Hello,

We provide wheelchair assistance at trade fairs and broadcast events, and we build and repair our own field equipment. Riders who push themselves tire on the ramps. We need a power assist drive unit that fits under a folding manual wheelchair, between its large wheels, and adds to the rider's own push. The chair may not be drilled or welded, and nothing may be fitted to its wheels. We want ten a year.

Rider and chair together weigh up to 100 kg. The unit should take them up a 5° ramp, reach 5 km/h on the flat, and turn on the spot in a lift. It works indoors and on dry paving, with floor joints up to 4 mm high. The chair may stand 20 mm higher or 10 mm lower over the unit than on a flat floor, and one large wheel may stand 20 mm above the other. A steward must still be able to tip the chair back 15°. If power fails, the chair must stay put on that ramp. A steward behind it must be able to stop the drive, and to free the chair for pushing by hand.

The chair's lower tubes are level, 7/8 inch (22.2 mm) in diameter and 400 to 412 mm apart, with their centres 172 mm above the floor when the rider is seated. There is 510 mm between the large wheels and 320 mm of height under the seat. Please stay within 800 mm in length and 18 kg.

The supply is 28.8 V, to suit our bench equipment, from the 14.4 V, 90 Wh V-mount camera packs that we already charge. One charge should last an hour at 280 W. Packs get pulled about, so allow 100 N sideways at the top of one.

A small machine shop will make it. It has no aluminium welder, and there is no money for moulds or dies. We are aiming at €6,000 a unit, bought parts included.

The designer's answer:

The ramp sets the thrust. I allow 15 kg for the unit, so 115 kg on 5° asks 115 × 9.81 × sin 5° = 98 N. Rolling resistance at 2 per cent brings that to 120 N. Standing still without power takes the 98 N alone.

Turning on the spot sets the layout. A single steered wheel on the centre line would need a steering motor and its bearing. It would also have to stand about 175 mm behind the chair's axle to turn the chair as hard as two wheels can. I take two separately driven wheels with a track of 352 mm, close to the chair's axle line, and steer by their difference in speed. The packs ride behind on a tray with three ball castors, which let the tail swing sideways.

**Torque through a low wheel**

The tyres are 125 × 42 mm, so each wheel needs 60 N × 0.0625 m = 3.75 N m on the ramp. A direct motor would have to give all of that continuously. The frameless motor that I can fit, 70 × 18 mm, is rated at 1.25 N m. A toothed belt from 15 to 60 teeth, at 96 per cent, brings the need down to 3.75 / (4 × 0.96) = 0.98 N m. At 3 to 1 it would be 1.30 N m, which is too much. A wheel pulley of 72 teeth doesn't fit: with 60 teeth the belt guard's belly has a radius of 53.5 mm and clears the floor by 9 mm, and 72 would add 9.5 mm of radius.

Together the wheels push with 2 × 4.8 / 0.0625 = 154 N rated, and 307 N at the drives' current limit. At 255 rpm they run at 6 km/h.

The motors lie across the frame behind the axle, end to end. Each carries a spring-applied brake and an encoder and reaches 81.5 mm in from its plate, over the encoder's screws. The plates stand 172 mm apart, which leaves 9 mm between the two. The brakes close without power and hold 2 × 1.3 × 4 / 0.0625 = 166 N. A lever on each opens it by hand.

**Keeping the tyres on the floor**

The unit's own weight puts only about 99 N on the drive wheels. At a friction of 0.58 that grips to less than half the thrust I need, so the chair has to press them down. A rigid hitch would lift them clear whenever the chair rose. Instead, two 16 mm rods hang from a crossbar between the chair's tubes and slide in a yoke. A spring on each, 2.3 N/mm and compressed from 118 to 65 mm, presses with 2.3 × 53 = 122 N. That makes about 345 N on the tyres.

The height of the pitch pivot matters. Thrust at the floor and its reaction at the pivot form a couple that moves load from the tyres to the castors. With the pivot up at the crossbar, 172 / 428 = 0.40 of the thrust would move; with it on the drive axle, 62.5 / 428 = 0.15. The worst case is the chair standing 20 mm high, when the springs have relaxed and the tyres carry about 253 N. The high pivot, then itself at 192 mm, grips to 116 N, just short of the ramp. The low one grips to 135 N. So a gimbal ring turns on trunnions in line with the axle, and the yoke leans inside it on a shoulder screw.

The crossbar may rise 25 mm and drop 15 mm. The gimbal pitches 10° forward and 18° back, and leans 3° each way. The tubes that house the springs meet the edges of the top plate's window, which stops pitch and lean without extra pieces.

At each end of the crossbar a milled saddle and cap close over the chair's tube and the bar with four M6 screws. The saddles shift 3 mm each way on the bar, which covers tubes 400 to 412 mm apart.

**A frame for ten a year**

Cast side frames would need patterns, and a welded frame needs the welder that the shop lacks. At this volume and price I build the truck from laser-cut 6061 plate. Tabs locate the plates in slots, and M4 screws go into their edges. One inner plate serves both sides. Bearing seats and pilots are bored afterwards, only where they are needed. Shafts, housings and hubs are turned. The belt guards and the cable comb are printed in PETG. The battery brackets are 5052, because they are bent. Motors, brakes, belts, pulleys, bearings, castors and drives come from catalogues.

The wheel shaft is C45, 15 mm in diameter, on bearings 40.5 mm apart, with the tyre's middle 44.5 mm outside the outer one. A wheel carries about 210 N at full drop, and scrub adds up to 120 N sideways at the floor. The hub's keyway then sees about 60 MPa. Its notch roughly doubles that to 120 MPa, against some 250 MPa that this steel endures in rotating bending.

**Feeling the rider's push**

Sensors on the handrims are ruled out. Each belt therefore passes two idlers on steel beams with strain gauges, and the difference between its two spans gives the unit's own thrust. An accelerometer reads acceleration and slope together. Mass times that reading, less the thrust, is the rider's push less some 22 N of rolling resistance, and the speed command follows it. Motor current would be cheaper to read, but the motor's own friction would be mixed in.

**Supply and wiring**

Two packs in series give 28.8 V, and each drive has its own pair. The pairs share only their minus, so neither can charge the other. Each string has a 15 A fuse against its drive's 14 A peak, and 2.5 mm² cores. With the controls the left fuse sees 15 A, which a blade fuse of that rating carries. A two-pole contactor cuts both. The stop button on the tray breaks the coils of the contactor and both brakes. Its head is only 95 mm above the floor, where a steward must stoop or use a foot and the rider can't reach. Two more therefore come in the box, wired in series with it on one lead. Band clamps hold one to the left push handle and one to the frame beside the seat, within the rider's reach. They plug into a three-pole socket on the crossbar, which doesn't take the hand control's four-pole plug; with nothing plugged in, the drive stays off. Only the leads to these two sockets cross a moving joint, each in a free loop; the comb holds the drives' leads under the top plate.

**Putting it together, and a new belt**

Each motor and belt stage is built on its inner plate. The two sides close over the gimbal, joined by the cross, rear and top plates. Crossbar, saddles and wheels follow. The truck then goes on the base plate with its castors, and the electrics and battery mounts are added. Then the empty chair's tubes are laid into the saddles and the caps are closed, and the chair's two stop buttons are clamped on and plugged in. The deck and the packs go on last.

For a new belt, a key through the outer flange's opening undoes the hub screw and the wheel comes off whole. With the idlers slackened, three more screws free the side plate, which brings the axle and its bearings with it.

**Check against the brief**

The model below still lacks three things that I call for here: the cables to the brake levers, the switch that keeps the drive off while a brake is held open, and the latch on the rods. I can't release it for making until all three are in. The chair's two stop buttons, with their band clamps and lead, go on the chair and so aren't in the model or its list of pieces; they must be ordered with each unit.

- Ramp: met by calculation. 154 N rated against 120 N; grip is 135 N with the chair 20 mm high, and about 123 N at the 25 mm stop, at a friction of 0.58 that is still to be tested. On a wet floor it would slip there.
- Speed: met, 6 km/h against 5.
- Turning on the spot, and assist that follows the push: to be tested.
- Floor joints of 4 mm: the castor housings clear the floor by 6 mm. How well 22 mm balls climb a joint is to be tested.
- Chair 20 mm up or 10 mm down: met, 25 and 15 mm.
- One wheel 20 mm up: met, about 2° of the 3°.
- Tipping back: met, 18° against 15°, with the crossbar clamped no more than 15 / sin 15° = 58 mm behind the chair's axle line. Far behind it, the crossbar would dip by more than its 15 mm.
- Holding on the ramp: met by calculation on a dry floor, 166 N at the brakes and 135 N of grip against 98 N.
- Stop from behind: met once the button on the push handle is ordered and fitted. Pressing any of the three cuts both drives and closes both brakes, except one whose lever has been left open. The hand release must therefore also keep the drive off while it is open; that switch isn't in the model yet.
- Hand release from behind: not met. Each brake has its lever, but the handles lie level with the top plate, in a 28 mm opening between the deck and the packs. Sheathed push-pull cables must bring both levers to one handle beside a push handle, so that the steward has hold of the chair as it comes free, and can close the brakes again, as the levers stay open by themselves. Their run is to be worked out so that no movement of the hitch opens a brake.
- Chair tubes: met, with clamps bored 22.3 mm for tubes 400 to 412 mm apart, without drilling or welding, and nothing touches the chair's wheels.
- Width: met, 456 mm, or 462 mm on the widest chair, against 510.
- Height and length: met, 261 and 723 mm against 320 and 800.
- Mass: adding up the pieces gives about 16 kg, which leaves 2 kg for the latch, the brake cables and the chair's stop buttons. That is inside 18, and asks only 1 N more on the ramp than the 15 kg I allowed; to be weighed.
- Supply: 28.8 V from your packs. Please confirm before release that they are rated for two in series and for peaks of 15 A; until then this is open.
- Running time: not shown for packs already in use. All four together hold 360 Wh / 280 W = 1.3 hours, but the left pair also feeds the controls with up to 1 A, and lasts 6.3 / 5.9 = 1.07 hours when new, which leaves little for ageing. Your packs' capacity must be measured; if they have lost 7 per cent, the controls must draw on both pairs, through diodes. At a continuous 7 A, the full rated current, the right pair is empty in 54 minutes, and the left, with the controls, in 47.
- 100 N on a pack: the bracket sees about 66 MPa at its bolt holes, which it holds, as 5052-H32 yields at about 190 MPa. The bought dock is to be tested.
- Workshop: met, with no welding, moulds or dies.
- Price: not costed. Quotes for the bought parts and the machining must be added up against the €6,000 before release. Laser-cut plates, one inner plate for both sides and catalogue drive parts serve it.

One weak spot can't stay. The springs lift an empty chair's large wheels off the floor, so its own locks hold only with the rider seated; the unit's brakes must hold it during a transfer. A rider could fall there, so before each transfer a latch must hold the rods down at their seated height, with the large wheels on the floor. The tyres then grip by the unit's own weight alone, 0.58 × 99 = 57 N against the ramp's 98 N, so the chair's locks must go on before the latch closes and come off only after it is opened. Its form is to be worked out: the springs pull at it with 2 × 122 = 244 N, and the crossbar lies under the deck, where a steward can hardly reach.

There is no weather protection, so the unit must be kept to the brief's indoor floors and dry paving. At full drop the guide rods hang 7.5 mm above the floor, and only about 4 mm if the chair leans fully as well. At the brief's 10 mm and 2° they clear it by 10 mm, which is enough over a 4 mm joint. At both stops together, which is beyond the brief, nothing is left over such a joint. I accept that, as raising the rods' ends and circlips would use up the spare rise.

design.py (build123d, millimetres) builds the pieces and their assembly, and ends with product, the parts list, where each made piece names the folder of its shop programs. Its other words: bodies: what moves as one, the first standing still; joins: how the copies of a body hold; joints: a tree, each at 0 in the pose drawn; holds_by: the pair that keeps a setting, or hand, or load; stops: copies that meet at the end of a range; couples: gears, screws, belts and cables; rolls: how it runs on the floor; springs: their two ends; cables: drawn only; order: each copy with the way it comes from, and how far; show: about six seconds of the product at work; along: threaded on before the wire is fixed; in_place: wound, tied or threaded where it sits; carries: the load of its use; yearly: how many are made in a year; spec: the ratings, loads, sizes and flows of such a product; drives: what moves each axis; tolerances: datums, sizes and fits that matter, by piece. Part 1 of 3:

FILE: design.py
"""Power assist drive unit for a folding manual wheelchair.

Two belt-driven wheels run just behind the chair's axle line and steer by their difference in speed. The truck hangs
on a crossbar, which is clamped to the chair's lower frame tubes, through two sprung guide rods and a gimbal on the
drive axle. Behind it a tray on three ball castors carries four camera batteries, the fuses and the stop button.
x is to the right, y forward, z up; the origin is on the floor under the middle of the drive axle.
"""
import math

from build123d import *


SIDES = (-1, 1)  # left, right
UP = (Align.CENTER, Align.CENTER, Align.MIN)
DOWN = (Align.CENTER, Align.CENTER, Align.MAX)
PITCH = {3: 0.5, 4: 0.7, 5: 0.8, 6: 1, 8: 1.25}  # metric coarse threads
CLEAR = {3: 3.4, 4: 4.5, 5: 5.5, 6: 6.6, 8: 8.5}  # clearance holes
SINK = {4: 9, 5: 11.3, 6: 13.5}  # countersinks for ISO 10642 heads
SLIP = 0.03  # comes off a spigot or shaft that slides into its bore
LEAD = 0.5  # lead-in chamfers
TAPPING_CLEAR, TAPPING_PILOT, TAPPING_DEPTH = 4, 3, 14  # holes for 3.5 mm thread-forming screws


def circle_of(count, diameter, start=0, centre=(0, 0)):
    """Points evenly spaced on a pitch circle."""
    angles = [math.radians(start + 360 * k / count) for k in range(count)]
    return [(centre[0] + diameter / 2 * math.cos(a), centre[1] + diameter / 2 * math.sin(a)) for a in angles]


def both_sides(points):
    return [(side * x, y) for side in SIDES for x, y in points]


def symmetric(half):
    """A whole outline from the corners (x, y, radius) of its right half."""
    return half + [(-x, y, r) for x, y, r in reversed(half)]


def oblong(x0, y0, x1, y1, r):
    return [(x0, y0, r), (x1, y0, r), (x1, y1, r), (x0, y1, r)]


def centred(x, y, width, height, r=0):
    return oblong(x - width / 2, y - height / 2, x + width / 2, y + height / 2, r)


# ---- Wheels
TYRE_D, TYRE_W, TYRE_SHOULDER = 125, 42, 13
AXLE_Z = TYRE_D / 2
TYRE_X = 155  # inner wall of the tyre; the left wheel mirrors the right one
RIM_D, RIM_T = 88, 12  # the bright flanges beside the tyre
DRUM_D, DRUM_BORE = 78, 64
HUB_RECESS_D, HUB_RECESS_W, HUB_RECESS_DEPTH = 52, 20, 9  # a ring in the inboard face lightens the hub
HUB_NOSE, HUB_L = 2, 17
HUB_X = TYRE_X - RIM_T - HUB_NOSE
HUB_W = HUB_NOSE + RIM_T + TYRE_W
HUB_WASHER_D, HUB_WASHER_T = 22, 4
FLANGE_T, FLANGE_SINK, FLANGE_SINK_D, FLANGE_PLAY = 11, 4, 8, 0.1
FLANGE_SCREWS, FLANGE_THREAD = circle_of(6, 71, 30), 11
SHAFT_D = 15
KEY_B, KEY_L, KEY_DEPTH, KEY_RISE = 5, 12, 3, 2.3  # DIN 6885 A 5 x 5 x 12

# ---- Truck frame
BASE_Z, BASE_T = 30, 5
TRAY_Z = BASE_Z + BASE_T
TOP_Z, TOP_T, TOP_W = 133, 4, 200
SHELF_Z = TOP_Z + TOP_T
INNER_X, INNER_T = 86, 8
BAY_X = INNER_X + INNER_T  # the belt runs in the bay between the inner plate and the side plate
SIDE_X, SIDE_T, SIDE_TOP, SIDE_NOSE, SIDE_ROUND = 125, 10, 121, 72, 45
BACK_Y, REAR_T = -170, 4  # rear end of the inner plates
CROSS_Y, CROSS_T, CROSS_H = 84, 8, 62
EDGE_THREAD = 10  # depth of the M4 threads in the plates' edges
SPACERS = [(-160, 46), (59, 76), (-160, 108)]  # (y, z); the first two locate the plates on each other
SPACER_D, SPIGOT_D, SPIGOT_L, SPIGOT_FREE, SPACER_THREAD = 16, 9, 4, 9.4, 15
SPACER_WASHER = (6.4, 17, 3)  # DIN 7349 M6
BASE_SCREWS_Y = (-140, -86)
TOP_SCREWS_Y = (-140, -66, 60, 168)
REAR_SCREWS_Z = (64, 90)
CROSS_SCREWS_Z = (81, 108)
CROSS_TOP_X = 74
EDGE_X = INNER_X + INNER_T / 2
TAB_L, TAB_H, TAB_PLAY = 12, 3.5, 0.2  # tabs on the plates' edges locate them in slots of their neighbours
TOP_TABS_Y = (-96, 120)
BASE_TAB_Y, REAR_TAB_Z, CROSS_TAB_Z = (sum(screws) / 2 for screws in (BASE_SCREWS_Y, REAR_SCREWS_Z, CROSS_SCREWS_Z))

# ---- Bearings: bore, outside, width
BEARINGS = {"6002": (15, 32, 9), "6901": (12, 24, 6), "6001": (12, 28, 8), "6900": (10, 22, 6)}
FLOATING = ("6901", "6900")  # their outer rings slide in H7 seats; the others are pressed into M7 seats
BORE = {name: outside + (0.01 if name in FLOATING else -0.01) for name, (_, outside, _) in BEARINGS.items()}
JOURNAL = {name: bore + 0.01 for name, (bore, _, _) in BEARINGS.items()}  # m5 seats
SEAT_DEPTH, LIP_D = 8, 28
OUTER_BEARING_X = SIDE_X + SIDE_T - SEAT_DEPTH
INNER_BEARING_X = INNER_X + 2
CAP_D, CAP_T, CAP_SCREWS = RIM_D, 5, circle_of(3, 46)
CLIP_T, CLIP_GROOVE_W = 1, 1.1  # DIN 471, 12 x 1 and 16 x 1
CLIP_GROOVE_D = {12: 11.5, 16: 15.2}

# ---- Belt stage, HTD 5M
MOTOR_Y, MOTOR_Z = -116, 82
BELT_PITCH, BELT_TEETH, BELT_W, BELT_BACK, BELT_LAND = 5, 88, 15, 1.17, 0.57
BELT_TOOTH = [(0.55, 1.9), (1.0, 1.55), (1.35, 0.95), (1.6, 0)]  # half a tooth: along the belt, depth
SMALL_TEETH, LARGE_TEETH = 15, 60
SMALL_R, LARGE_R = (teeth * BELT_PITCH / math.tau for teeth in (SMALL_TEETH, LARGE_TEETH))
CENTRES = math.hypot(MOTOR_Y, MOTOR_Z - AXLE_Z)
BELT_TILT = math.degrees(math.atan2(AXLE_Z - MOTOR_Z, -MOTOR_Y))
FACE_X, FACE_W = BAY_X + 10, 17  # toothed faces of the pulleys, and the idlers
PULLEY_HUB_L = 8
IDLER_D, IDLER_ALONG = 20, 36
IDLER_HUB_D, IDLER_HUB_L, IDLER_HEX, ECCENTRIC = 10, 23, 13, 1.5  # turning the hub on its screw tensions the belt
BEAM_ALONG = IDLER_ALONG + ECCENTRIC
BEAM_T, BEAM_H, BEAM_GAP, BEAM_W, BEAM_FILLET = 5, 9, 1, 14, 3.5
BEAM_ROOT = (-73, -48)  # from the idler's screw
BEAM_SCREW, BEAM_DOWELS, DOWEL_D, DOWEL_L = -60, (-68, -52), 4, 14  # the dowels take the belt's moment
GAUGE_AT = -39
KEY_HOLE_D = 10  # in the side plate, for the key of an idler's screw

# ---- Belt guard: a printed tray between the inner plate and the side plate
GUARD_GAP, GUARD_WALL, GUARD_FLOOR, GUARD_FLOOR_FROM = 0.3, 2.4, 1.2, -67
GUARD_W = SIDE_X - BAY_X - 0.4
GUARD_BELLY, GUARD_SLOPE = 53.5, 40  # radius under the wheel pulley, and the angle of the ramps that lead to it
GUARD_SCREWS, GUARD_BOSS_D = [(-30, 116), (-64, 41)], 8
GUARD_HUB_HOLE, GUARD_NOTCH = 40, (44, 3.6)  # a notch lets a flat spanner reach each idler
GUARD_DRAIN = (5, 2)  # a notch at its lowest point
GAUGE_LEADS_Y, GAUGE_LEADS_Z = -56, (98, 58)  # where the upper and the lower beam's lead leave the bay

# ---- Motor, along its axis from the inner plate's inboard face
STATOR_D, STATOR_BORE, STACK_L, WINDING_H, STATOR_RIM, AIR_GAP, ROTOR_BORE, ROTOR_L = 70, 51, 18, 5, 2, 0.6, 40, 22
MOTOR_D, MOTOR_L, MOTOR_WALL, PILOT_D, PILOT_L = 82, 46, 8, 36, 7
MOTOR_WAIST_D, MOTOR_WAIST_L = 76, 31
STACK_AT = -15
ROTOR_AT = STACK_AT + (ROTOR_L - STACK_L) / 2
FRONT_BEARING_AT, REAR_BEARING_AT = -3, -44
WAVE_D, WAVE_BORE, WAVE_T, WAVE_H = 21.6, 17.8, 0.3, 1.2  # the wave washer, 2.06 high when free, preloads both bearings
MOTOR_CIRCLE, CASE_TURN = 62, 45  # the case is turned from the belt's line, so that its lead leaves forward and upward
MOTOR_SCREWS = circle_of(4, MOTOR_CIRCLE, CASE_TURN)
END_SCREWS, END_THREAD, END_T, END_BOSS_D, END_BOSS = circle_of(4, 76, 45), 8, 4, 60, 5
LEAD_HOLE_AT, LEAD_HOLE_D, LEAD_BORE, LEAD_SLEEVE_L = -38.5, 10, 8, 9
BRAKE_D, BRAKE_L, BRAKE_PILOT, BRAKE_SCREWS, BRAKE_TURN = 56, 18, 1.5, circle_of(3, 48), 120
BRAKE_AT = -MOTOR_L - END_T - END_BOSS + BRAKE_PILOT
BRAKE_BORE, BRAKE_FLAT, BRAKE_DISC_D, BRAKE_DISC_T, BRAKE_DISC_AT = 10, 1, 42, 6, 2  # its disc slides on a flat of the shaft
LEVER_AT, LEVER_T, LEVER_SEAT_D, LEVER_L, LEVER_TURN, LEVER_THROW = 3, 2, 52.6, 58, 120, 25  # the release lever points up and back
ENCODER_D, ENCODER_T, ENCODER_SCREWS, ENCODER_THREAD = 36, 7, circle_of(2, 29, 90), 7
ENCODER_AT = BRAKE_AT - BRAKE_L
MAGNET_D, MAGNET_T, MAGNET_SINK = 6, 3, 1  # magnetised across; it stands out of the steel, which would short its field
SLEEVE_BORE, SLEEVE_PRESS, SLEEVE_LIP = 15, 0.05, 2  # the press fit carries the motor's torque, also when the rotor is hot
PINION_BORE, FLAT_DEPTH, FLAT_L = 10, 0.5, 7
PINION_AT = FACE_X - 1 - PULLEY_HUB_L - INNER_X
MAGNET_AT = ENCODER_AT - MAGNET_T
SHAFT_TIP, SHAFT_TAIL = PINION_AT + PULLEY_HUB_L + FACE_W + 2, MAGNET_AT + MAGNET_T - MAGNET_SINK

# ---- Crossbar and clamps: the chair's tubes are laid into two saddles, and caps close over tube and bar
BAR_Z, BAR_D, BAR_BORE, BAR_PLAY = 172, 20, 12, 0.05
TUBE_X, TUBE_BORE = 203, 22.3  # for 7/8 inch (22.2) wheelchair frame tube
CLAMP_IN, CLAMP_OUT, CLAMP_L, CLAMP_H, CLAMP_R, CLAMP_GAP = 33, 25, 44, 32, 4, 1
CLAMP_SCREWS, CLAMP_SINK, CLAMP_SINK_D = [(x, y) for x in (-22, 18) for y in (-15, 15)], 6.5, 11
SOCKET_DEPTH, BAR_SCREW_AT, CLAMP_SHIFT = 20, -24, 3  # each saddle shifts either way on the bar, for tubes 400 to 412 apart
BAR_WASHER = (6.4, 12, 1.6)  # ISO 7089 M6
BAR_L = 2 * (TUBE_X - CLAMP_IN + SOCKET_DEPTH - CLAMP_SHIFT - 0.5)

# ---- Suspension: two rods hang from the crossbar and slide in a yoke, which their springs press down
ROD_X = 60
HOLDER_W, HOLDER_H, HOLDER_R, HOLDER_SCREW_HOLE, BOSS_L = 30, 32, 8, 8.1, 15
HOLDER_Z = BAR_Z - HOLDER_H / 2
RISE, DROP = 25, 15  # of the crossbar against the truck
ROD_D, ROD_PLAY, ROD_PRESS, ROD_SEAT_L, ROD_BORE, ROD_BORE_L = 16, 0.05, 0.03, 19, 10, 80
ROD_PIN_D, ROD_PIN_L, ROD_PIN_AT = 4, 24, 8  # from the boss's face
GUIDE_BUSH, GUIDE_LIP, GUIDE_LIP_D = (16, 18, 20), 2, 16.6
WELL_D, WELL_BORE, WELL_PRESS, WELL_L = HOLDER_W, 26, 0.05, 65  # the spring housing is the stop of every move but the rise
SPRING_WIRE, SPRING_D, SPRING_COILS, SPRING_FREE = 2.3, 24, 12, 118  # 2.3 N/mm
YOKE_Z, YOKE_TOP = AXLE_Z - GUIDE_BUSH[2] / 2 - GUIDE_LIP, HOLDER_Z - WELL_L - DROP
SPRING_L = HOLDER_Z - BOSS_L - YOKE_TOP
ROD_TOP, CLIP_Z = HOLDER_Z - BOSS_L + ROD_SEAT_L, YOKE_Z - RISE - CLIP_T
ROD_L = ROD_TOP - CLIP_Z + 2

# ---- Gimbal on the drive axle, where the tyres' thrust has the shortest arm
PITCH_FORWARD, PITCH_BACK, LEAN = 10, 18, 3  # the chair against the truck
PIVOT_BUSH, PIVOT_FLANGE_D, PIVOT_FLANGE_T = (10, 12, 9), 18, 1
YOKE_L, YOKE_W, YOKE_R, YOKE_WINDOW = 143, 30, 8, (29, 0, 30, 20, 6)
TRUNNION_D, TRUNNION_T, TRUNNION_SPIGOT, TRUNNION_RECESS_D, TRUNNION_RECESS, TRUNNION_SCREWS = 46, 4, 1.5, 20.5, 1, circle_of(3, 34)
PITCH_PLAY, LEAN_PLAY = 0.2, 0.15  # at each thrust face
RING_X = INNER_X - TRUNNION_T - PITCH_PLAY - PIVOT_FLANGE_T
RING_END, RING_H, RING_TIP_Y, RING_BOSS_X, RING_BOSS_Y = PIVOT_BUSH[2] - PIVOT_FLANGE_T, 18, 23, 14, 31
LEAN_PIN_L, LEAN_PIN_THREAD, LEAN_PIN_NECK = 50, 13, 2.8  # ISO 7379 shoulder screw
LEAN_PIN_SEAT = RING_BOSS_Y + 0.1 - LEAN_PIN_L

# ---- Tray
TRAY_W, TRAY_BACK, TONGUE_W, TONGUE_BACK = 270, -443, 76, -534
CASTORS = [(-118, -428), (118, -428), (0, -519)]
CASTOR_D, CASTOR_BALL, CASTOR_STEM, CASTOR_LIP = 37, 22, 22, 24
CASTOR_COLLAR_D, CASTOR_COLLAR_T = 18, 2
PACKS_Y = (-361, -223)
PACK_L, PACK_H, PACK_T, PACK_Z = 88, 126, 44, 47
UPRIGHT_X, UPRIGHT_T, UPRIGHT_H, UPRIGHT_FOOT, UPRIGHT_BEND = 48, 4, 137, 35, 5
FOOT_HOLES = [(26, -30), (26, 30)]  # from the upright's inner face
DOCK_T, DOCK_L = 13, 84
DOCK_SCREWS = both_sides([(28, 58), (28, 120)])  # (along, above the tray)
WIRE_HOLE_D, WIRE_HOLE_H = 12, 58
DOCK_X, WIRE_Z = UPRIGHT_X + UPRIGHT_T, TRAY_Z + WIRE_HOLE_H
WEDGE_LOW, WEDGE_H, WEDGE_W, WEDGE_TIP, WEDGE_T = 55, 40, 40, 20, 5  # V-mount wedge
CONTACTS, CONTACT_D, CONTACT_L, CONTACT_ROOT = [(8, -9), (8, 9)], 4, 8, 4  # plus and minus pins of a dock
STOP_AT, STOP_BODY, STOP_BODY_H, STOP_STROKE = (-18, -428), 30, 43, 4
FUSE_AT, FUSE_SIZE = (2, -476), (46, 36, 12)
STRIP_AT, STRIP_SIZE = (14, -394), (56, 22, 14)
STRIP_PITCH, LINK_L = 13, 16
CONTACTOR_AT, CONTACTOR_SIZE = (0, -208), (44, 34, 40)
CONTACTOR_POLE_X, CONTACTOR_STUD_Y = 14, 9  # a pole a side, fed from behind; the coil's socket lies between them
STOP_FEET, FUSE_FEET, STRIP_FEET, CONTACTOR_FEET = ([(-x, 0), (x, 0)] for x in (9, 15, 20, 15))  # screwed from below
FOOT_THREAD = 9  # in the bought cases, brass inserts where these are plastic

# ---- Deck and electronics
DECK_W, DECK_BACK, DECK_FRONT, DECK_Z, DECK_T = 276, -135, 185, 225, 4
POSTS, POST_D, POST_THREAD = both_sides([(80, -114), (80, 160)]), 8, 10
STUD_D, STUD_L, STUD_RELIEF_D, STUD_RELIEF_W = 4, 9, 3, 2  # a post ends in a stud for the deck's dome nut
DECK_HOLE_D = 5.5  # leaves the acrylic room to grow
SELECTOR_AT, SELECTOR_HOLE = (0, -115), 22.3  # 22 mm panel hole, IEC 60947-5-1
BOARD_AT, BOARD_SIZE, STANDOFF_H = (0, -96), (124, 76, 1.6), 6
BOARD_HOLES, BOARD_HOLE_D = both_sides([(57, -33), (57, 33)]), 3.2
BOARD_Z = SHELF_Z + STANDOFF_H
BOARD_PLUGS = {"stop": (-33, -32), "supply": (-17, -31.5), "coil": (26, -32), "left brake": (-45, -32), "right brake": (45, -32), "left drive": (-22, 32),
               "right drive": (22, 32), "hand control": (43, 32), "chair stops": (-43, 32), "gauge 1": (-57, -13), "gauge 2": (-57, 13), "gauge 3": (57, -13), "gauge 4": (57, 13)}
SERVO_AT, SERVO_SIZE, SERVO_FEET = (36, 130), (62, 80, 24), [(0, -25), (0, 25)]
GAUGE_HOLE_AT, GAUGE_HOLE_D = (74, -78), 10
SERVO_LEADS = {"minus": (9, 3.5), "plus": (15, 3.5), "encoder": (21, 3), "motor": (31, 7.5)}  # x and diameter
COMB_Y, COMB_T, COMB_W, COMB_H, COMB_EYES, COMB_MOUTH, COMB_SCREW_X = 36, 8, 96, 20, 13, 0.7, 43  # it grips these leads before their terminals
SOCKET_D, SOCKET_L, SOCKET_X, SOCKET_TURN = 12, 36, 128, 180  # the sockets of the chair's stop buttons (left) and the hand control are tied to the back of the crossbar
SOCKET_OFF = (BAR_D - BAR_PLAY + SOCKET_D) / 2


def on_belt_line(along, across):
    """(y, z) of a point given from the motor's axis, along and across the line to the axle."""
    a = math.radians(BELT_TILT)
    return MOTOR_Y + along * math.cos(a) - across * math.sin(a), MOTOR_Z + along * math.sin(a) + across * math.cos(a)


def belt_half(across):
    """With the idlers so far from the line of centres: the angles at which the belt leaves the small pulley and meets
    the large one, and the lengths of its three arcs and two spans in between."""
    idler = IDLER_D / 2 + BELT_BACK
    near, far = math.hypot(IDLER_ALONG, across), math.hypot(CENTRES - IDLER_ALONG, across)
    leave = math.atan2(across, IDLER_ALONG) + math.acos((SMALL_R + idler) / near)
    meet = math.atan2(across, IDLER_ALONG - CENTRES) - math.acos((LARGE_R + idler) / far)
    return leave, meet, [SMALL_R * (math.pi - leave), math.sqrt(near ** 2 - (SMALL_R + idler) ** 2), idler * (meet - leave),
                         math.sqrt(far ** 2 - (LARGE_R + idler) ** 2), LARGE_R * meet]


# The idlers stand where the belt is taut, with their eccentrics in the middle of their throw.
IDLER_ACROSS = min((k / 20 for k in range(400, 520)), key=lambda t: abs(2 * sum(belt_half(t)[2]) - BELT_PITCH * BELT_TEETH))


def shifted(points, by):
    return [(x + by[0], y + by[1]) for x, y in points]


def tab(x, y, way):
    """The corners of a tab on an edge that runs that way, with the plate on its left."""
    return [(x + way[0] * along + way[1] * out, y + way[1] * along - way[0] * out, r)
            for along, out, r in ((-TAB_L / 2, 0, 0), (-TAB_L / 2, TAB_H, 1), (TAB_L / 2, TAB_H, 1), (TAB_L / 2, 0, 0))]


def slots(points, thickness):
    """Slots along y for the tabs of a plate so thick."""
    return [centred(x, y, thickness + TAB_PLAY, TAB_L + TAB_PLAY) for x, y in points]


def swung(offset, angle):
    """Where a face so far from the gimbal's centre meets the top plate's upper edge, when the rods have swung by the angle."""
    a = math.radians(angle)
    return offset / math.cos(a) + (SHELF_Z - AXLE_Z) * math.tan(a)


# ---- Outlines, as corners (x, y, radius), and hole patterns of the plates
BASE_OUTLINE = symmetric([(TONGUE_W / 2, TONGUE_BACK, 2), (TONGUE_W / 2, TRAY_BACK, 3), (TRAY_W / 2, TRAY_BACK, 2), (TRAY_W / 2, BACK_Y - REAR_T, 2),
                          (TOP_W / 2, BACK_Y - REAR_T, 3), (TOP_W / 2, -74, 5), (76, -74, 5), (50, -162, 15)])
UPRIGHT_BOLTS = [(side * (UPRIGHT_X + x), y + dy) for side in SIDES for y in PACKS_Y for x, dy in FOOT_HOLES]
BASE_SCREWS, BASE_SLOTS = both_sides([(EDGE_X, y) for y in BASE_SCREWS_Y]), slots(both_sides([(EDGE_X, BASE_TAB_Y)]), INNER_T)
TRAY_SCREWS = shifted(STOP_FEET, STOP_AT) + shifted(FUSE_FEET, FUSE_AT) + shifted(STRIP_FEET, STRIP_AT) + shifted(CONTACTOR_FEET, CONTACTOR_AT)

INNER_OUTLINE = [(BACK_Y, TRAY_Z, 1), *tab(BASE_TAB_Y, TRAY_Z, (1, 0)), (24, TRAY_Z, 20), (96, 70, 10), (118, 115, 15), (178, 115, 3), (178, TOP_Z, 1),
                 *tab(TOP_TABS_Y[1], TOP_Z, (-1, 0)), *tab(TOP_TABS_Y[0], TOP_Z, (-1, 0)), (BACK_Y, TOP_Z, 1), *tab(BACK_Y, REAR_TAB_Z, (0, -1))]
INNER_WINDOWS = [oblong(-70, 48, -24, 108, 8), oblong(-16, 86, 46, 118, 8)] + slots([(CROSS_Y, CROSS_TAB_Z)], CROSS_T)
INNER_BORES = [([(MOTOR_Y, MOTOR_Z)], PILOT_D), ([(0, AXLE_Z)], BORE["6901"]), (SPACERS[:2], SPIGOT_D), (SPACERS[2:], SPIGOT_FREE)]
MOTOR_HOLES, CROSS_HOLES = [on_belt_line(*p) for p in circle_of(4, MOTOR_CIRCLE)], [(CROSS_Y, z) for z in CROSS_SCREWS_Z]
TRUNNION_HOLES = [(y, AXLE_Z - x) for x, y in TRUNNION_SCREWS]
IDLER_SCREWS, BEAM_HOLES, DOWEL_HOLES = ([on_belt_line(BEAM_ALONG + along, way * IDLER_ACROSS) for way in (1, -1) for along in spots]
                                         for spots in ([0], [BEAM_SCREW], BEAM_DOWELS))
INNER_EDGE_HOLES = ([((y, TRAY_Z), (0, -1)) for y in BASE_SCREWS_Y] + [((y, TOP_Z), (0, 1)) for y in TOP_SCREWS_Y]
                    + [((BACK_Y, z), (-1, 0)) for z in REAR_SCREWS_Z])  # the mouth, and the way that it faces

RAMP, GUARD_BACK, GUARD_LOW = math.tan(math.radians(GUARD_SLOPE)), BACK_Y + GUARD_GAP, TRAY_Z + GUARD_GAP
KEEL = AXLE_Z - GUARD_BELLY / math.cos(math.radians(GUARD_SLOPE))  # where the two ramps would meet
BELLY_AND_NOSE = [(0, KEEL, GUARD_BELLY), (SIDE_NOSE, KEEL + SIDE_NOSE * RAMP, SIDE_ROUND), (SIDE_NOSE, SIDE_TOP, SIDE_ROUND)]
GUARD_OUTLINE = [(GUARD_BACK, GUARD_LOW, 3), ((KEEL - GUARD_LOW) / RAMP, GUARD_LOW, 10), *BELLY_AND_NOSE, (GUARD_BACK, SIDE_TOP, 3)]

SIDE_OUTLINE = [(BACK_Y - REAR_T, BASE_Z, 8), ((KEEL - BASE_Z) / RAMP, BASE_Z, 10), *BELLY_AND_NOSE, (BACK_Y - REAR_T, SIDE_TOP, 8)]
SIDE_POCKETS, SIDE_POCKET_DEPTH = [oblong(-149, 37, -28, 114, 9), oblong(-22, 88, 44, 114, 9), oblong(-21, 18, 21, 36, 8)], 7.5

REAR_OUTLINE = oblong(0.5 - SIDE_X, TRAY_Z, SIDE_X - 0.5, SIDE_TOP, 2)
REAR_WINDOW = oblong(-68, 46, 68, 110, 10)  # cable way
REAR_HOLES, REAR_SLOTS = both_sides([(EDGE_X, z) for z in REAR_SCREWS_Z]), slots(both_sides([(EDGE_X, REAR_TAB_Z)]), INNER_T)

CROSS_OUTLINE = [(-INNER_X, TOP_Z - CROSS_H, 1), (INNER_X, TOP_Z - CROSS_H, 1), *tab(INNER_X, CROSS_TAB_Z, (0, 1)), (INNER_X, TOP_Z, 1), (-INNER_X, TOP_Z, 1),
                 *tab(-INNER_X, CROSS_TAB_Z, (0, -1))]
CROSS_WINDOW = oblong(-68, TOP_Z - CROSS_H + 8, 68, TOP_Z - 10, 10)
CROSS_EDGE_HOLES = [((side * INNER_X, z), (side, 0)) for side in SIDES for z in CROSS_SCREWS_Z] + [((side * CROSS_TOP_X, TOP_Z), (0, 1)) for side in SIDES]

TOP_OUTLINE = oblong(-TOP_W / 2, BACK_Y - REAR_T, TOP_W / 2, 182, 3)
HITCH_FRONT, HITCH_BACK, HITCH_SIDE = swung(WELL_D / 2, PITCH_FORWARD), -swung(WELL_D / 2, PITCH_BACK), swung(ROD_X + WELL_D / 2, LEAN)
HITCH_WINDOW = symmetric([(42, -124, 10), (42, HITCH_BACK, 5), (HITCH_SIDE, HITCH_BACK, 3), (HITCH_SIDE, HITCH_FRONT, 3)])  # its edges stop the spring housings
TOP_WINDOWS = [HITCH_WINDOW, oblong(-46, 46, 46, 78, 8), oblong(-70, -166, 70, -138, 10),
               oblong(-62, 116, 62, 144, 8)]  # the cable way, the way to the brakes' levers, and air for the drives
TOP_SCREWS = both_sides([(EDGE_X, y) for y in TOP_SCREWS_Y] + [(CROSS_TOP_X, CROSS_Y)])
TOP_SLOTS = slots(both_sides([(EDGE_X, y) for y in TOP_TABS_Y]), INNER_T)
RODS = both_sides([(ROD_X, 0)])
SERVO_SCREWS, COMB_SCREWS = both_sides(shifted(SERVO_FEET, SERVO_AT)), both_sides([(COMB_SCREW_X, COMB_Y)])
STANDOFFS = shifted(BOARD_HOLES, BOARD_AT)
DECK_OUTLINE = oblong(-DECK_W / 2, DECK_BACK, DECK_W / 2, DECK_FRONT, 2)

RING_OUTLINE = symmetric([(RING_BOSS_X, -RING_BOSS_Y, 20), (RING_X, -RING_TIP_Y, 3), (RING_X, RING_TIP_Y, 3), (RING_BOSS_X, RING_BOSS_Y, 20)])
RING_WINDOW = centred(0, 0, 2 * (RING_X - RING_END), YOKE_W + 2 * (PIVOT_FLANGE_T + LEAN_PLAY), 7)
YOKE_OUTLINE, YOKE_WINDOWS = centred(0, 0, YOKE_L, YOKE_W, YOKE_R), [centred(side * YOKE_WINDOW[0], *YOKE_WINDOW[1:]) for side in SIDES]
HOLDER_OUTLINE = symmetric([(HOLDER_W / 2, -HOLDER_H / 2, 0), (HOLDER_W / 2, HOLDER_H / 2, HOLDER_R)])
SADDLE_OUTLINE, CLAMP_CAP_OUTLINE = ([(-CLAMP_IN, way * CLAMP_GAP / 2, 0), (CLAMP_OUT, way * CLAMP_GAP / 2, 0), (CLAMP_OUT, way * CLAMP_H / 2, CLAMP_R),
                                      (-CLAMP_IN, way * CLAMP_H / 2, CLAMP_R)] for way in (-1, 1))

# ---- Half sections of the turned pieces, as corners (radius, z) or (radius, z, chamfer)
SPACER_L = SIDE_X - BAY_X
SPACER_SECTION = [(0, -SPIGOT_L), ((SPIGOT_D - SLIP) / 2, -SPIGOT_L, LEAD), ((SPIGOT_D - SLIP) / 2, 0), (SPACER_D / 2, 0, LEAD), (SPACER_D / 2, SPACER_L, LEAD),
                  ((SPIGOT_D - SLIP) / 2, SPACER_L), ((SPIGOT_D - SLIP) / 2, SPACER_L + SPIGOT_L, LEAD), (0, SPACER_L + SPIGOT_L)]
POST_L = DECK_Z - SHELF_Z
POST_SECTION = [(0, 0), (POST_D / 2, 0, 0.3), (POST_D / 2, POST_L, 0.3), (STUD_D / 2, POST_L), (STUD_D / 2, POST_L + STUD_L, LEAD), (0, POST_L + STUD_L)]

# Wheel
AXLE_START, AXLE_END, AXLE_THREAD, COLLAR_D = INNER_BEARING_X - 2.5, HUB_X + HUB_L - 0.5, 16, 19
AXLE_STEP, COLLAR_X = INNER_BEARING_X + BEARINGS["6901"][2], FACE_X + FACE_W
BEARING_END = OUTER_BEARING_X + BEARINGS["6002"][2]
KEYS_X = (FACE_X, HUB_X + HUB_L / 2)
WHEEL_SHAFT_SECTION = [(0, AXLE_START), (JOURNAL["6901"] / 2, AXLE_START, 0.3), (JOURNAL["6901"] / 2, AXLE_STEP), ((SHAFT_D - SLIP) / 2, AXLE_STEP, 0.3),
                       ((SHAFT_D - SLIP) / 2, COLLAR_X), (COLLAR_D / 2, COLLAR_X, 0.3), (COLLAR_D / 2, OUTER_BEARING_X, 0.3), (JOURNAL["6002"] / 2, OUTER_BEARING_X),
                       (JOURNAL["6002"] / 2, BEARING_END), ((SHAFT_D - SLIP) / 2, BEARING_END), ((SHAFT_D - SLIP) / 2, AXLE_END, LEAD), (0, AXLE_END)]
HUB_SPACER_L = HUB_X - BEARING_END
HUB_SPACER_SECTION = [(7.6, 0, 0.3), (10, 0, 0.3), (10, HUB_SPACER_L, 0.3), (7.6, HUB_SPACER_L, 0.3)]
HUB_WASHER_SECTION = [(CLEAR[6] / 2, 0), (HUB_WASHER_D / 2, 0, 0.3), (HUB_WASHER_D / 2, HUB_WASHER_T, LEAD), (CLEAR[6] / 2, HUB_WASHER_T)]
CAP_RECESS = BEARING_END - SIDE_X - SIDE_T + 0.1
CAP_SECTION = [(LIP_D / 2, CAP_RECESS), (16.05, CAP_RECESS), (16.05, 0, 0.3), (CAP_D / 2, 0, 0.3), (CAP_D / 2, CAP_T, 1), (LIP_D / 2, CAP_T, LEAD)]
HUB_SECTION = [(SHAFT_D / 2, 0, LEAD), (15, 0, LEAD), (15, HUB_NOSE), (RIM_D / 2, HUB_NOSE, 2), (RIM_D / 2, HUB_NOSE + RIM_T, LEAD), (DRUM_D / 2, HUB_NOSE + RIM_T),
               (DRUM_D / 2, HUB_W, LEAD), (DRUM_BORE / 2, HUB_W, LEAD), (DRUM_BORE / 2, HUB_L), (SHAFT_D / 2, HUB_L, LEAD)]
HUB_HOLES, HUB_HOLE_D = circle_of(6, 48, 30), 14  # lightening
FLANGE_SECTION = [(10, FLANGE_T - 3), (28, FLANGE_T - 3), (28, -3, LEAD), ((DRUM_BORE - FLANGE_PLAY) / 2, -3, LEAD), ((DRUM_BORE - FLANGE_PLAY) / 2, 0), (RIM_D / 2, 0, LEAD),
                  (RIM_D / 2, FLANGE_T, 2), (10, FLANGE_T, LEAD)]

# Motor
STATOR_SEAT = STATOR_D + 0.05  # the stator is bonded in
FRONT_LIP_AT = FRONT_BEARING_AT + BEARINGS["6001"][2]
MOTOR_HOUSING_SECTION = [(STATOR_SEAT / 2, -MOTOR_L, LEAD), (MOTOR_D / 2, -MOTOR_L, LEAD), (MOTOR_D / 2, -MOTOR_WAIST_L, LEAD), (MOTOR_WAIST_D / 2, -MOTOR_WAIST_L),
                         (MOTOR_WAIST_D / 2, 0, LEAD), ((PILOT_D - SLIP) / 2, 0),
                         ((PILOT_D - SLIP) / 2, PILOT_L, LEAD), (12, PILOT_L, 0.3), (12, FRONT_LIP_AT), (BORE["6001"] / 2, FRONT_LIP_AT),
                         (BORE["6001"] / 2, -MOTOR_WALL, LEAD), (STATOR_D / 2 - 1, -MOTOR_WALL), (STATOR_D / 2 - 1, STACK_AT), (STATOR_SEAT / 2, STACK_AT)]
TAIL_AT, BRAKE_SEAT = REAR_BEARING_AT - BEARINGS["6900"][2], BRAKE_D + 0.05
REAR_LIP_AT, END_BOSS_AT = TAIL_AT - WAVE_H, BRAKE_AT - BRAKE_PILOT
MOTOR_CAP_SECTION = [(8, BRAKE_AT, 0.3), (BRAKE_SEAT / 2, BRAKE_AT), (BRAKE_SEAT / 2, END_BOSS_AT, 0.3), (END_BOSS_D / 2, END_BOSS_AT, 0.3), (END_BOSS_D / 2, -MOTOR_L - END_T),
                     (MOTOR_D / 2, -MOTOR_L - END_T, LEAD), (MOTOR_D / 2, -MOTOR_L, 0.3), ((STATOR_SEAT - SLIP) / 2, -MOTOR_L), ((STATOR_SEAT - SLIP) / 2, REAR_BEARING_AT, LEAD),
                     (BORE["6900"] / 2, REAR_BEARING_AT, LEAD), (BORE["6900"] / 2, REAR_LIP_AT), (8, REAR_LIP_AT)]
SLEEVE_AT, SLEEVE_END, SLEEVE_SEAT = ROTOR_AT + SLEEVE_LIP, ROTOR_AT - ROTOR_L, SLEEVE_BORE + SLEEVE_PRESS
SLEEVE_SECTION = [(SLEEVE_BORE / 2, SLEEVE_END, LEAD), ((ROTOR_BORE - SLIP) / 2, SLEEVE_END, LEAD), ((ROTOR_BORE - SLIP) / 2, ROTOR_AT), (21.5, ROTOR_AT),
                  (21.5, SLEEVE_AT, 0.3), (SLEEVE_BORE / 2, SLEEVE_AT, LEAD)]
MOTOR_SHAFT_SECTION = [(0, SHAFT_TAIL), ((BRAKE_BORE - SLIP) / 2, SHAFT_TAIL, LEAD), ((BRAKE_BORE - SLIP) / 2, TAIL_AT), (JOURNAL["6900"] / 2, TAIL_AT),
                       (JOURNAL["6900"] / 2, REAR_BEARING_AT), (6.5, REAR_BEARING_AT, 0.3),
                       (6.5, SLEEVE_END), (SLEEVE_SEAT / 2, SLEEVE_END, LEAD), (SLEEVE_SEAT / 2, SLEEVE_AT), (8.5, SLEEVE_AT), (8.5, FRONT_BEARING_AT, 0.3),
                       (JOURNAL["6001"] / 2, FRONT_BEARING_AT), (JOURNAL["6001"] / 2, PINION_AT, 0.3),
                       ((PINION_BORE - SLIP) / 2, PINION_AT), ((PINION_BORE - SLIP) / 2, SHAFT_TIP, LEAD), (0, SHAFT_TIP)]
FLAT_AT = PINION_AT + PULLEY_HUB_L / 2 + 0.5

# Suspension and gimbal
WELL_SECTION = [(WELL_BORE / 2, -WELL_L, 0.3), (WELL_D / 2, -WELL_L, 0.3), (WELL_D / 2, 0, 0.3), (WELL_BORE / 2, 0, LEAD)]
ROD_SECTION = [(0, -ROD_L), ((ROD_D - ROD_PLAY) / 2, -ROD_L, LEAD), ((ROD_D - ROD_PLAY) / 2, 0, LEAD), (0, 0)]
ROD_GROOVE_AT, ROD_SEAT_D, BOSS_D = CLIP_Z - ROD_TOP + CLIP_T - CLIP_GROOVE_W, ROD_D - ROD_PLAY - ROD_PRESS, WELL_BORE + WELL_PRESS
STUB_D, STUB_END = PIVOT_BUSH[0] - SLIP, INNER_X - RING_X + RING_END - 0.4
TRUNNION_SECTION = [(0, TRUNNION_RECESS), (TRUNNION_RECESS_D / 2, TRUNNION_RECESS), (TRUNNION_RECESS_D / 2, -TRUNNION_SPIGOT), ((BORE["6901"] - SLIP) / 2, -TRUNNION_SPIGOT, 0.3),
                    ((BORE["6901"] - SLIP) / 2, 0), (TRUNNION_D / 2, 0, 0.3), (TRUNNION_D / 2, TRUNNION_T, LEAD), (STUB_D / 2, TRUNNION_T), (STUB_D / 2, STUB_END, LEAD), (0, STUB_END)]


# ---- Features that several pieces share

def chamfered(corners):
    """The points of a half section, with its chamfers cut."""
    points = []
    for before, here, after in zip(corners[-1:] + corners, corners, corners[1:] + corners[:1]):
        if len(here) == 2:
            points.append(here)
            continue
        for other in (before, after):
            share = here[2] / math.dist(here[:2], other[:2])
            points.append(tuple(a + (b - a) * share for a, b in zip(here[:2], other)))
    return points


def half_section(corners):
    with BuildSketch(Plane.XZ) as section:
        Polygon(*chamfered(corners), align=None)
    return section.sketch


def contour(corners, plane=Plane.XY):
    """A flat shape from its corners, each rounded with its own radius."""
    with BuildSketch(plane) as shape:
        Polygon(*[corner[:2] for corner in corners], align=None)
        for x, y, radius in corners:
            if radius:
                fillet(shape.vertices().sort_by_distance((x, y, 0))[0], radius)
    return shape.sketch


def facing(point, way):
    """A place whose z axis points the given way."""
    return Location(Plane(point, z_dir=way))


def tap_drill(size):
    return round(size - PITCH[size] + 0.001, 1)


def drill_point(diameter):
    return diameter / 2 / math.tan(math.radians(59))


def blind_thread(size, depth):
    """Cuts a tapped hole down from each current place, drilled three pitches deeper than its thread."""
    core, deep = tap_drill(size), depth + 3 * PITCH[size]
    Cylinder(size / 2, depth, align=DOWN, mode=Mode.SUBTRACT)
    Cylinder(core / 2, deep, align=DOWN, mode=Mode.SUBTRACT)
    with Locations((0, 0, -deep)):
        Cone(0, core / 2, drill_point(core), align=DOWN, mode=Mode.SUBTRACT)


def through(points, diameter):
    """Cuts holes along z right through the piece."""
    with Locations(*points):
        Cylinder(diameter / 2, 500, mode=Mode.SUBTRACT)


def cut_out(outlines, thickness):
    for corners in outlines:
        extrude(contour(corners), amount=thickness, mode=Mode.SUBTRACT)


def lead_in(points, z, diameter, size=LEAD, way=1):
    """Chamfers or countersinks the mouths of holes in the face at z, which looks up (way 1) or down."""
    with Locations(*[facing((x, y, z), (0, 0, way)) for x, y in points]):
        Cone(diameter / 2, diameter / 2 + size, size, align=DOWN, mode=Mode.SUBTRACT)


def mouths(places, diameter):
    """Lead-in chamfers of bores whose mouths are at these places."""
    with Locations(*places):
        Cone(diameter / 2, diameter / 2 + LEAD, LEAD, align=DOWN, mode=Mode.SUBTRACT)


def edge_threads(holes, thickness):
    with Locations(*[facing((*mouth, thickness / 2), (*way, 0)) for mouth, way in holes]):
        blind_thread(4, EDGE_THREAD)


def groove(outer, inner, z, width):
    revolve(half_section([(inner / 2, z), (outer / 2 + 1, z), (outer / 2 + 1, z + width), (inner / 2, z + width)]), Axis.Z, mode=Mode.SUBTRACT)


# ---- Made pieces: tray and frame

def make_base_plate():
    with BuildPart() as plate:
        extrude(contour(BASE_OUTLINE), amount=BASE_T)
        cut_out(BASE_SLOTS, BASE_T)
        through(CASTORS, CLEAR[8])
        through(UPRIGHT_BOLTS, CLEAR[5])
        through(BASE_SCREWS + TRAY_SCREWS, CLEAR[4])
    return plate.part


def make_battery_upright():
    """Its inner face is x = 0; the foot points to +x, under the battery."""
    section = [(0, 0, UPRIGHT_BEND + UPRIGHT_T), (UPRIGHT_FOOT, 0, 0), (UPRIGHT_FOOT, UPRIGHT_T, 0), (UPRIGHT_T, UPRIGHT_T, UPRIGHT_BEND),
               (UPRIGHT_T, UPRIGHT_H, 0), (0, UPRIGHT_H, 0)]
    with BuildPart() as upright:
        extrude(contour(section, Plane.XZ), amount=PACK_L / 2, both=True)
        fillet(upright.edges().filter_by(Axis.X).group_by(Axis.Z)[-1] + upright.edges().filter_by(Axis.Z).group_by(Axis.X)[-1], 2)
        with Locations(*FOOT_HOLES):
            Cylinder(CLEAR[5] / 2, 4 * UPRIGHT_T, mode=Mode.SUBTRACT)
        with BuildSketch(Plane.YZ):
            with Locations(*DOCK_SCREWS):
                Circle(CLEAR[4] / 2)
            with Locations((0, WIRE_HOLE_H)):
                Circle(WIRE_HOLE_D / 2)
        extrude(amount=UPRIGHT_T, mode=Mode.SUBTRACT)
    return upright.part


def make_inner_plate():
    """Lies flat: its x is the robot's y, its y the robot's z. One piece serves both sides."""
    with BuildPart() as plate:
        extrude(contour(INNER_OUTLINE), amount=INNER_T)
        cut_out(INNER_WINDOWS, INNER_T)
        for points, diameter in INNER_BORES:
            through(points, diameter)
            lead_in(points, INNER_T, diameter)
            lead_in(points, 0, diameter, way=-1)
        through(MOTOR_HOLES + CROSS_HOLES, CLEAR[4])
        through(BEAM_HOLES, 5)  # M5
        through(TRUNNION_HOLES, 4)  # M4
        through(DOWEL_HOLES, DOWEL_D - SLIP)
        through(GUARD_SCREWS, TAPPING_CLEAR)
        edge_threads(INNER_EDGE_HOLES, INNER_T)
    return plate.part


def make_side_plate_right():
    """Lies flat like the inner plate, with its outer face up."""
    with BuildPart() as plate:
        extrude(contour(SIDE_OUTLINE), amount=SIDE_T)
        cut_out(SIDE_POCKETS, SIDE_POCKET_DEPTH)
        through([(0, AXLE_Z)], LIP_D)
        through(IDLER_SCREWS, KEY_HOLE_D)
        with Locations((0, AXLE_Z, SIDE_T)):
            Cylinder(BORE["6002"] / 2, SEAT_DEPTH, align=DOWN, mode=Mode.SUBTRACT)
        lead_in([(0, AXLE_Z)], SIDE_T, BORE["6002"])
        through(shifted(CAP_SCREWS, (0, AXLE_Z)), 4)  # M4
        through(SPACERS[:2], SPIGOT_D)
        through(SPACERS[2:], SPIGOT_FREE)
        lead_in(SPACERS, SIDE_T, SPIGOT_D, (SINK[6] - SPIGOT_D) / 2)
        lead_in(SPACERS, 0, SPIGOT_D, way=-1)
    return plate.part


def make_side_plate_left():
    right = make_side_plate_right()
    with BuildPart() as plate:
        add(right)
        mirror(about=Plane.XY, mode=Mode.REPLACE)
    return plate.part


def make_belt_guard_right():
    """Lies flat like the inner plate, on its floor; the side plate closes it."""
    with BuildSketch() as bay:
        add(contour(GUARD_OUTLINE))
        offset(amount=-GUARD_WALL)
        with Locations(*[(y, z + math.copysign(GUARD_BOSS_D / 2, z - AXLE_Z)) for y, z in GUARD_SCREWS]):
            SlotCenterToCenter(GUARD_BOSS_D, GUARD_BOSS_D, rotation=90, mode=Mode.SUBTRACT)
    with BuildPart() as guard:
        extrude(contour(GUARD_OUTLINE), amount=GUARD_W)
        extrude(Pos(0, 0, GUARD_FLOOR) * bay.sketch, amount=GUARD_W, mode=Mode.SUBTRACT)
        extrude(split(bay.sketch, Plane.YZ.offset(GUARD_FLOOR_FROM), Keep.BOTTOM, Mode.PRIVATE), amount=GUARD_FLOOR, mode=Mode.SUBTRACT)  # the beams stand here
        through([(0, AXLE_Z)], GUARD_HUB_HOLE)
        through(SPACERS, SPACER_D + 2 * GUARD_GAP)
        through([(GAUGE_LEADS_Y, z) for z in GAUGE_LEADS_Z], GAUGE_HOLE_D)
        with Locations(*[(y, z, GUARD_W) for (y, _), z in zip(IDLER_SCREWS, (SIDE_TOP, GUARD_LOW))]):
            Box(GUARD_NOTCH[0], 8 * GUARD_WALL, GUARD_NOTCH[1], align=DOWN, mode=Mode.SUBTRACT)
        with Locations((0, AXLE_Z - GUARD_BELLY, GUARD_W)):
            Box(GUARD_DRAIN[0], 4 * GUARD_WALL, GUARD_DRAIN[1], align=DOWN, mode=Mode.SUBTRACT)
        with Locations(*GUARD_SCREWS):
            Cylinder(TAPPING_PILOT / 2, TAPPING_DEPTH, align=UP, mode=Mode.SUBTRACT)
    return guard.part


def make_belt_guard_left():
    right = make_belt_guard_right()
    with BuildPart() as guard:
        add(right)
        mirror(about=Plane.XY, mode=Mode.REPLACE)
    return guard.part


def make_plate_spacer():
    with BuildPart() as spacer:
        revolve(half_section(SPACER_SECTION), Axis.Z)
        through([(0, 0)], tap_drill(6))
        with Locations(facing((0, 0, -SPIGOT_L), (0, 0, -1)), (0, 0, SPACER_L + SPIGOT_L)):
            Cylinder(3, SPACER_THREAD, align=DOWN, mode=Mode.SUBTRACT)  # M6
    return spacer.part


def make_rear_plate():
    with BuildPart() as plate:
        extrude(contour(REAR_OUTLINE), amount=REAR_T)
        cut_out([REAR_WINDOW] + REAR_SLOTS, REAR_T)
        through(REAR_HOLES, CLEAR[4])
        lead_in(REAR_HOLES, REAR_T, CLEAR[4], (SINK[4] - CLEAR[4]) / 2)
    return plate.part


def make_cross_plate():
    with BuildPart() as plate:
        extrude(contour(CROSS_OUTLINE), amount=CROSS_T)
        cut_out([CROSS_WINDOW], CROSS_T)
        edge_threads(CROSS_EDGE_HOLES, CROSS_T)
    return plate.part


def make_top_plate():
    with BuildPart() as plate:
        extrude(contour(TOP_OUTLINE), amount=TOP_T)
        cut_out(TOP_WINDOWS + TOP_SLOTS, TOP_T)
        through(TOP_SCREWS + SERVO_SCREWS + POSTS, CLEAR[4])
        through(both_sides([GAUGE_HOLE_AT]), GAUGE_HOLE_D)
        through(COMB_SCREWS, TAPPING_CLEAR)
        through(STANDOFFS, 3)  # M3
    return plate.part


def make_cable_comb():
    """Lies flat; it hangs under the top plate by its edge at y = 0. Each lead is pushed through a narrow mouth into its eye."""
    with BuildPart() as comb:
        with BuildSketch():
            add(contour(symmetric([(COMB_W / 2, 0, 1), (COMB_W / 2, -TAPPING_DEPTH - 2, 3), (COMB_W / 2 - 8, -COMB_H, 3)])))
            for x, d in both_sides(SERVO_LEADS.values()):
                with Locations((x, -COMB_EYES)):
                    Circle(d / 2, mode=Mode.SUBTRACT)
                    Rectangle(COMB_MOUTH * d, COMB_H, align=(Align.CENTER, Align.MAX), mode=Mode.SUBTRACT)
        extrude(amount=COMB_T)
        with Locations(*[facing((side * COMB_SCREW_X, 0, COMB_T / 2), (0, 1, 0)) for side in SIDES]):
            Cylinder(TAPPING_PILOT / 2, TAPPING_DEPTH, align=DOWN, mode=Mode.SUBTRACT)
    return comb.part


def make_deck():
    with BuildPart() as deck:
        extrude(contour(DECK_OUTLINE), amount=DECK_T)
        through(POSTS, DECK_HOLE_D)
        through([SELECTOR_AT], SELECTOR_HOLE)
    return deck.part


def make_deck_post():
    with BuildPart() as post:
        revolve(half_section(POST_SECTION), Axis.Z)
        groove(STUD_D, STUD_RELIEF_D, POST_L, STUD_RELIEF_W)
        with Locations(facing((0, 0, 0), (0, 0, -1))):
            blind_thread(4, POST_THREAD)
    return post.part


def make_controller_board():
    with BuildPart() as board:
        with BuildSketch():
            RectangleRounded(*BOARD_SIZE[:2], 2)
        extrude(amount=BOARD_SIZE[2])
        through(BOARD_HOLES, BOARD_HOLE_D)
    return board.part

# ---- Made pieces: motor, belt stage and wheel

def make_motor_housing():
    with BuildPart() as housing:
        revolve(half_section(MOTOR_HOUSING_SECTION), Axis.Z)
        with Locations(*MOTOR_SCREWS):
            Cylinder(2, MOTOR_WALL, align=DOWN, mode=Mode.SUBTRACT)  # M4
        with Locations(*[facing((x, y, -MOTOR_L), (0, 0, -1)) for x, y in END_SCREWS]):
            blind_thread(3, END_THREAD)
        with Locations(facing((0, 0, LEAD_HOLE_AT), (1, 0, 0))):
            Cylinder(LEAD_HOLE_D / 2, MOTOR_D, align=UP, mode=Mode.SUBTRACT)
    return housing.part


def make_motor_cap():
    with BuildPart() as cap:
        revolve(half_section(MOTOR_CAP_SECTION), Axis.Z)
        through(END_SCREWS, CLEAR[3])
        through(BRAKE_SCREWS, 3)  # M3
    return cap.part


def make_motor_shaft():
    with BuildPart() as shaft:
        revolve(half_section(MOTOR_SHAFT_SECTION), Axis.Z)
        with Locations((0, 0, SHAFT_TAIL)):
            Cylinder(MAGNET_D / 2 + 0.05, MAGNET_SINK, align=UP, mode=Mode.SUBTRACT)  # takes the encoder's magnet
        with Locations((PINION_BORE / 2 - FLAT_DEPTH, 0, FLAT_AT)):
            Box(2, PINION_BORE, FLAT_L, align=(Align.MIN, Align.CENTER, Align.CENTER), mode=Mode.SUBTRACT)  # for the pulley's set screw
        with Locations((BRAKE_BORE / 2 - BRAKE_FLAT, 0, BRAKE_AT)):
            Box(2, BRAKE_BORE, 2 * BRAKE_L, align=(Align.MIN, Align.CENTER, Align.MAX), mode=Mode.SUBTRACT)  # drives the brake's disc
    return shaft.part


def make_rotor_sleeve():
    with BuildPart() as sleeve:
        revolve(half_section(SLEEVE_SECTION), Axis.Z)
    return sleeve.part


def make_sensing_beam():
    """The idler's screw lies along z; only the root stands on the inner plate, at z = 0."""
    with BuildPart() as beam:
        with BuildSketch() as plan:
            with Locations((sum(BEAM_ROOT) / 2, 0)):
                RectangleRounded(BEAM_ROOT[1] - BEAM_ROOT[0], BEAM_W, 0.5)
            Rectangle(-BEAM_ROOT[1], BEAM_T, align=(Align.MAX, Align.CENTER))
            Circle(BEAM_W / 2)
            fillet([v for v in plan.vertices() if abs(abs(v.Y) - BEAM_T / 2) < 0.01], BEAM_FILLET)
        extrude(amount=BEAM_H)
        with Locations((BEAM_ROOT[1], 0, 0)):
            Box(100, 2 * BEAM_W, BEAM_GAP, align=(Align.MIN, Align.CENTER, Align.MIN), mode=Mode.SUBTRACT)
        through([(x, 0) for x in BEAM_DOWELS], DOWEL_D + SLIP)
        lead_in([(x, 0) for x in BEAM_DOWELS], 0, DOWEL_D + SLIP, way=-1)
        through([(BEAM_SCREW, 0)], CLEAR[5])
        through([(0, 0)], 5)  # M5
    return beam.part


def make_wheel_shaft():
    with BuildPart() as shaft:
        revolve(half_section(WHEEL_SHAFT_SECTION), Axis.Z)
        groove(SHAFT_D, CLIP_GROOVE_D[12], INNER_BEARING_X - CLIP_GROOVE_W, CLIP_GROOVE_W)
        with Locations((0, 0, AXLE_END)):
            blind_thread(6, AXLE_THREAD)
        with BuildSketch(Plane.YZ.offset(SHAFT_D / 2 - KEY_DEPTH)):
            with Locations(*[(0, x) for x in KEYS_X]):
                SlotOverall(KEY_L, KEY_B, rotation=90)
        extrude(amount=KEY_B, mode=Mode.SUBTRACT)
    return shaft.part


def make_bearing_cap():
    with BuildPart() as cap:
        revolve(half_section(CAP_SECTION), Axis.Z)
        through(CAP_SCREWS, CLEAR[4])
        lead_in(CAP_SCREWS, CAP_T, CLEAR[4], (SINK[4] - CLEAR[4]) / 2)
    return cap.part


def make_hub_spacer():
    with BuildPart() as spacer:
        revolve(half_section(HUB_SPACER_SECTION), Axis.Z)
    return spacer.part


def make_hub_washer():
    with BuildPart() as washer:
        revolve(half_section(HUB_WASHER_SECTION), Axis.Z)
    return washer.part


def make_wheel_hub():
    with BuildPart() as hub:
        revolve(half_section(HUB_SECTION), Axis.Z)
        Box(SHAFT_D / 2 + KEY_RISE, KEY_B, HUB_L, align=(Align.MIN, Align.CENTER, Align.MIN), mode=Mode.SUBTRACT)
        with BuildSketch():
            Circle((HUB_RECESS_D + HUB_RECESS_W) / 2)
            Circle((HUB_RECESS_D - HUB_RECESS_W) / 2, mode=Mode.SUBTRACT)
        extrude(amount=HUB_NOSE + HUB_RECESS_DEPTH, mode=Mode.SUBTRACT)
        through(HUB_HOLES, HUB_HOLE_D)
        with Locations(*[(x, y, HUB_W) for x, y in FLANGE_SCREWS]):
            blind_thread(4, FLANGE_THREAD)
    return hub.part


def make_wheel_flange():
    with BuildPart() as flange:
        revolve(half_section(FLANGE_SECTION), Axis.Z)
        with Locations(*[(x, y, FLANGE_T) for x, y in FLANGE_SCREWS]):
            CounterBoreHole(CLEAR[4] / 2, FLANGE_SINK_D / 2, FLANGE_SINK)
    return flange.part


# ---- Made pieces: suspension and hitch

def make_trunnion():
    """Its spigot is piloted in the inboard bearing's seat; z points inboard."""
    with BuildPart() as trunnion:
        revolve(half_section(TRUNNION_SECTION), Axis.Z)
        through(TRUNNION_SCREWS, CLEAR[4])
        lead_in(TRUNNION_SCREWS, TRUNNION_T, CLEAR[4], (SINK[4] - CLEAR[4]) / 2)
    return trunnion.part


def make_gimbal_ring():
    """It turns on the trunnions about x, and carries the yoke's pin along y."""
    with BuildPart() as ring:
        extrude(contour(RING_OUTLINE), amount=RING_H / 2, both=True)
        extrude(contour(RING_WINDOW), amount=RING_H / 2, both=True, mode=Mode.SUBTRACT)
        Cylinder(PIVOT_BUSH[1] / 2, 2 * RING_X, rotation=(0, 90, 0), mode=Mode.SUBTRACT)
        mouths([facing((side * RING_X, 0, 0), (side, 0, 0)) for side in SIDES], PIVOT_BUSH[1])
        with Locations(facing((0, LEAN_PIN_SEAT, 0), (0, 1, 0))):
            Cylinder(PIVOT_BUSH[0] / 2, LEAN_PIN_L, align=UP, mode=Mode.SUBTRACT)
            Cylinder(4, LEAN_PIN_THREAD, align=DOWN, mode=Mode.SUBTRACT)  # M8
        mouths([facing((0, RING_BOSS_Y, 0), (0, 1, 0))], PIVOT_BUSH[0])
    return ring.part


def make_yoke():
    """Its underside is z = 0."""
    height = YOKE_TOP - YOKE_Z
    with BuildPart() as yoke:
        extrude(contour(YOKE_OUTLINE), amount=height)
        cut_out(YOKE_WINDOWS, height)
        through(RODS, GUIDE_LIP_D)
        with Locations(*[(x, y, GUIDE_LIP) for x, y in RODS]):
            Cylinder(GUIDE_BUSH[1] / 2, height, align=UP, mode=Mode.SUBTRACT)
        lead_in(RODS, height, GUIDE_BUSH[1])
        with Locations((0, 0, AXLE_Z - YOKE_Z)):
            Cylinder(PIVOT_BUSH[1] / 2, YOKE_W, rotation=(90, 0, 0), mode=Mode.SUBTRACT)
        mouths([facing((0, way * YOKE_W / 2, AXLE_Z - YOKE_Z), (0, way, 0)) for way in SIDES], PIVOT_BUSH[1])
    return yoke.part


def make_spring_housing():
    with BuildPart() as housing:
        revolve(half_section(WELL_SECTION), Axis.Z)
    return housing.part
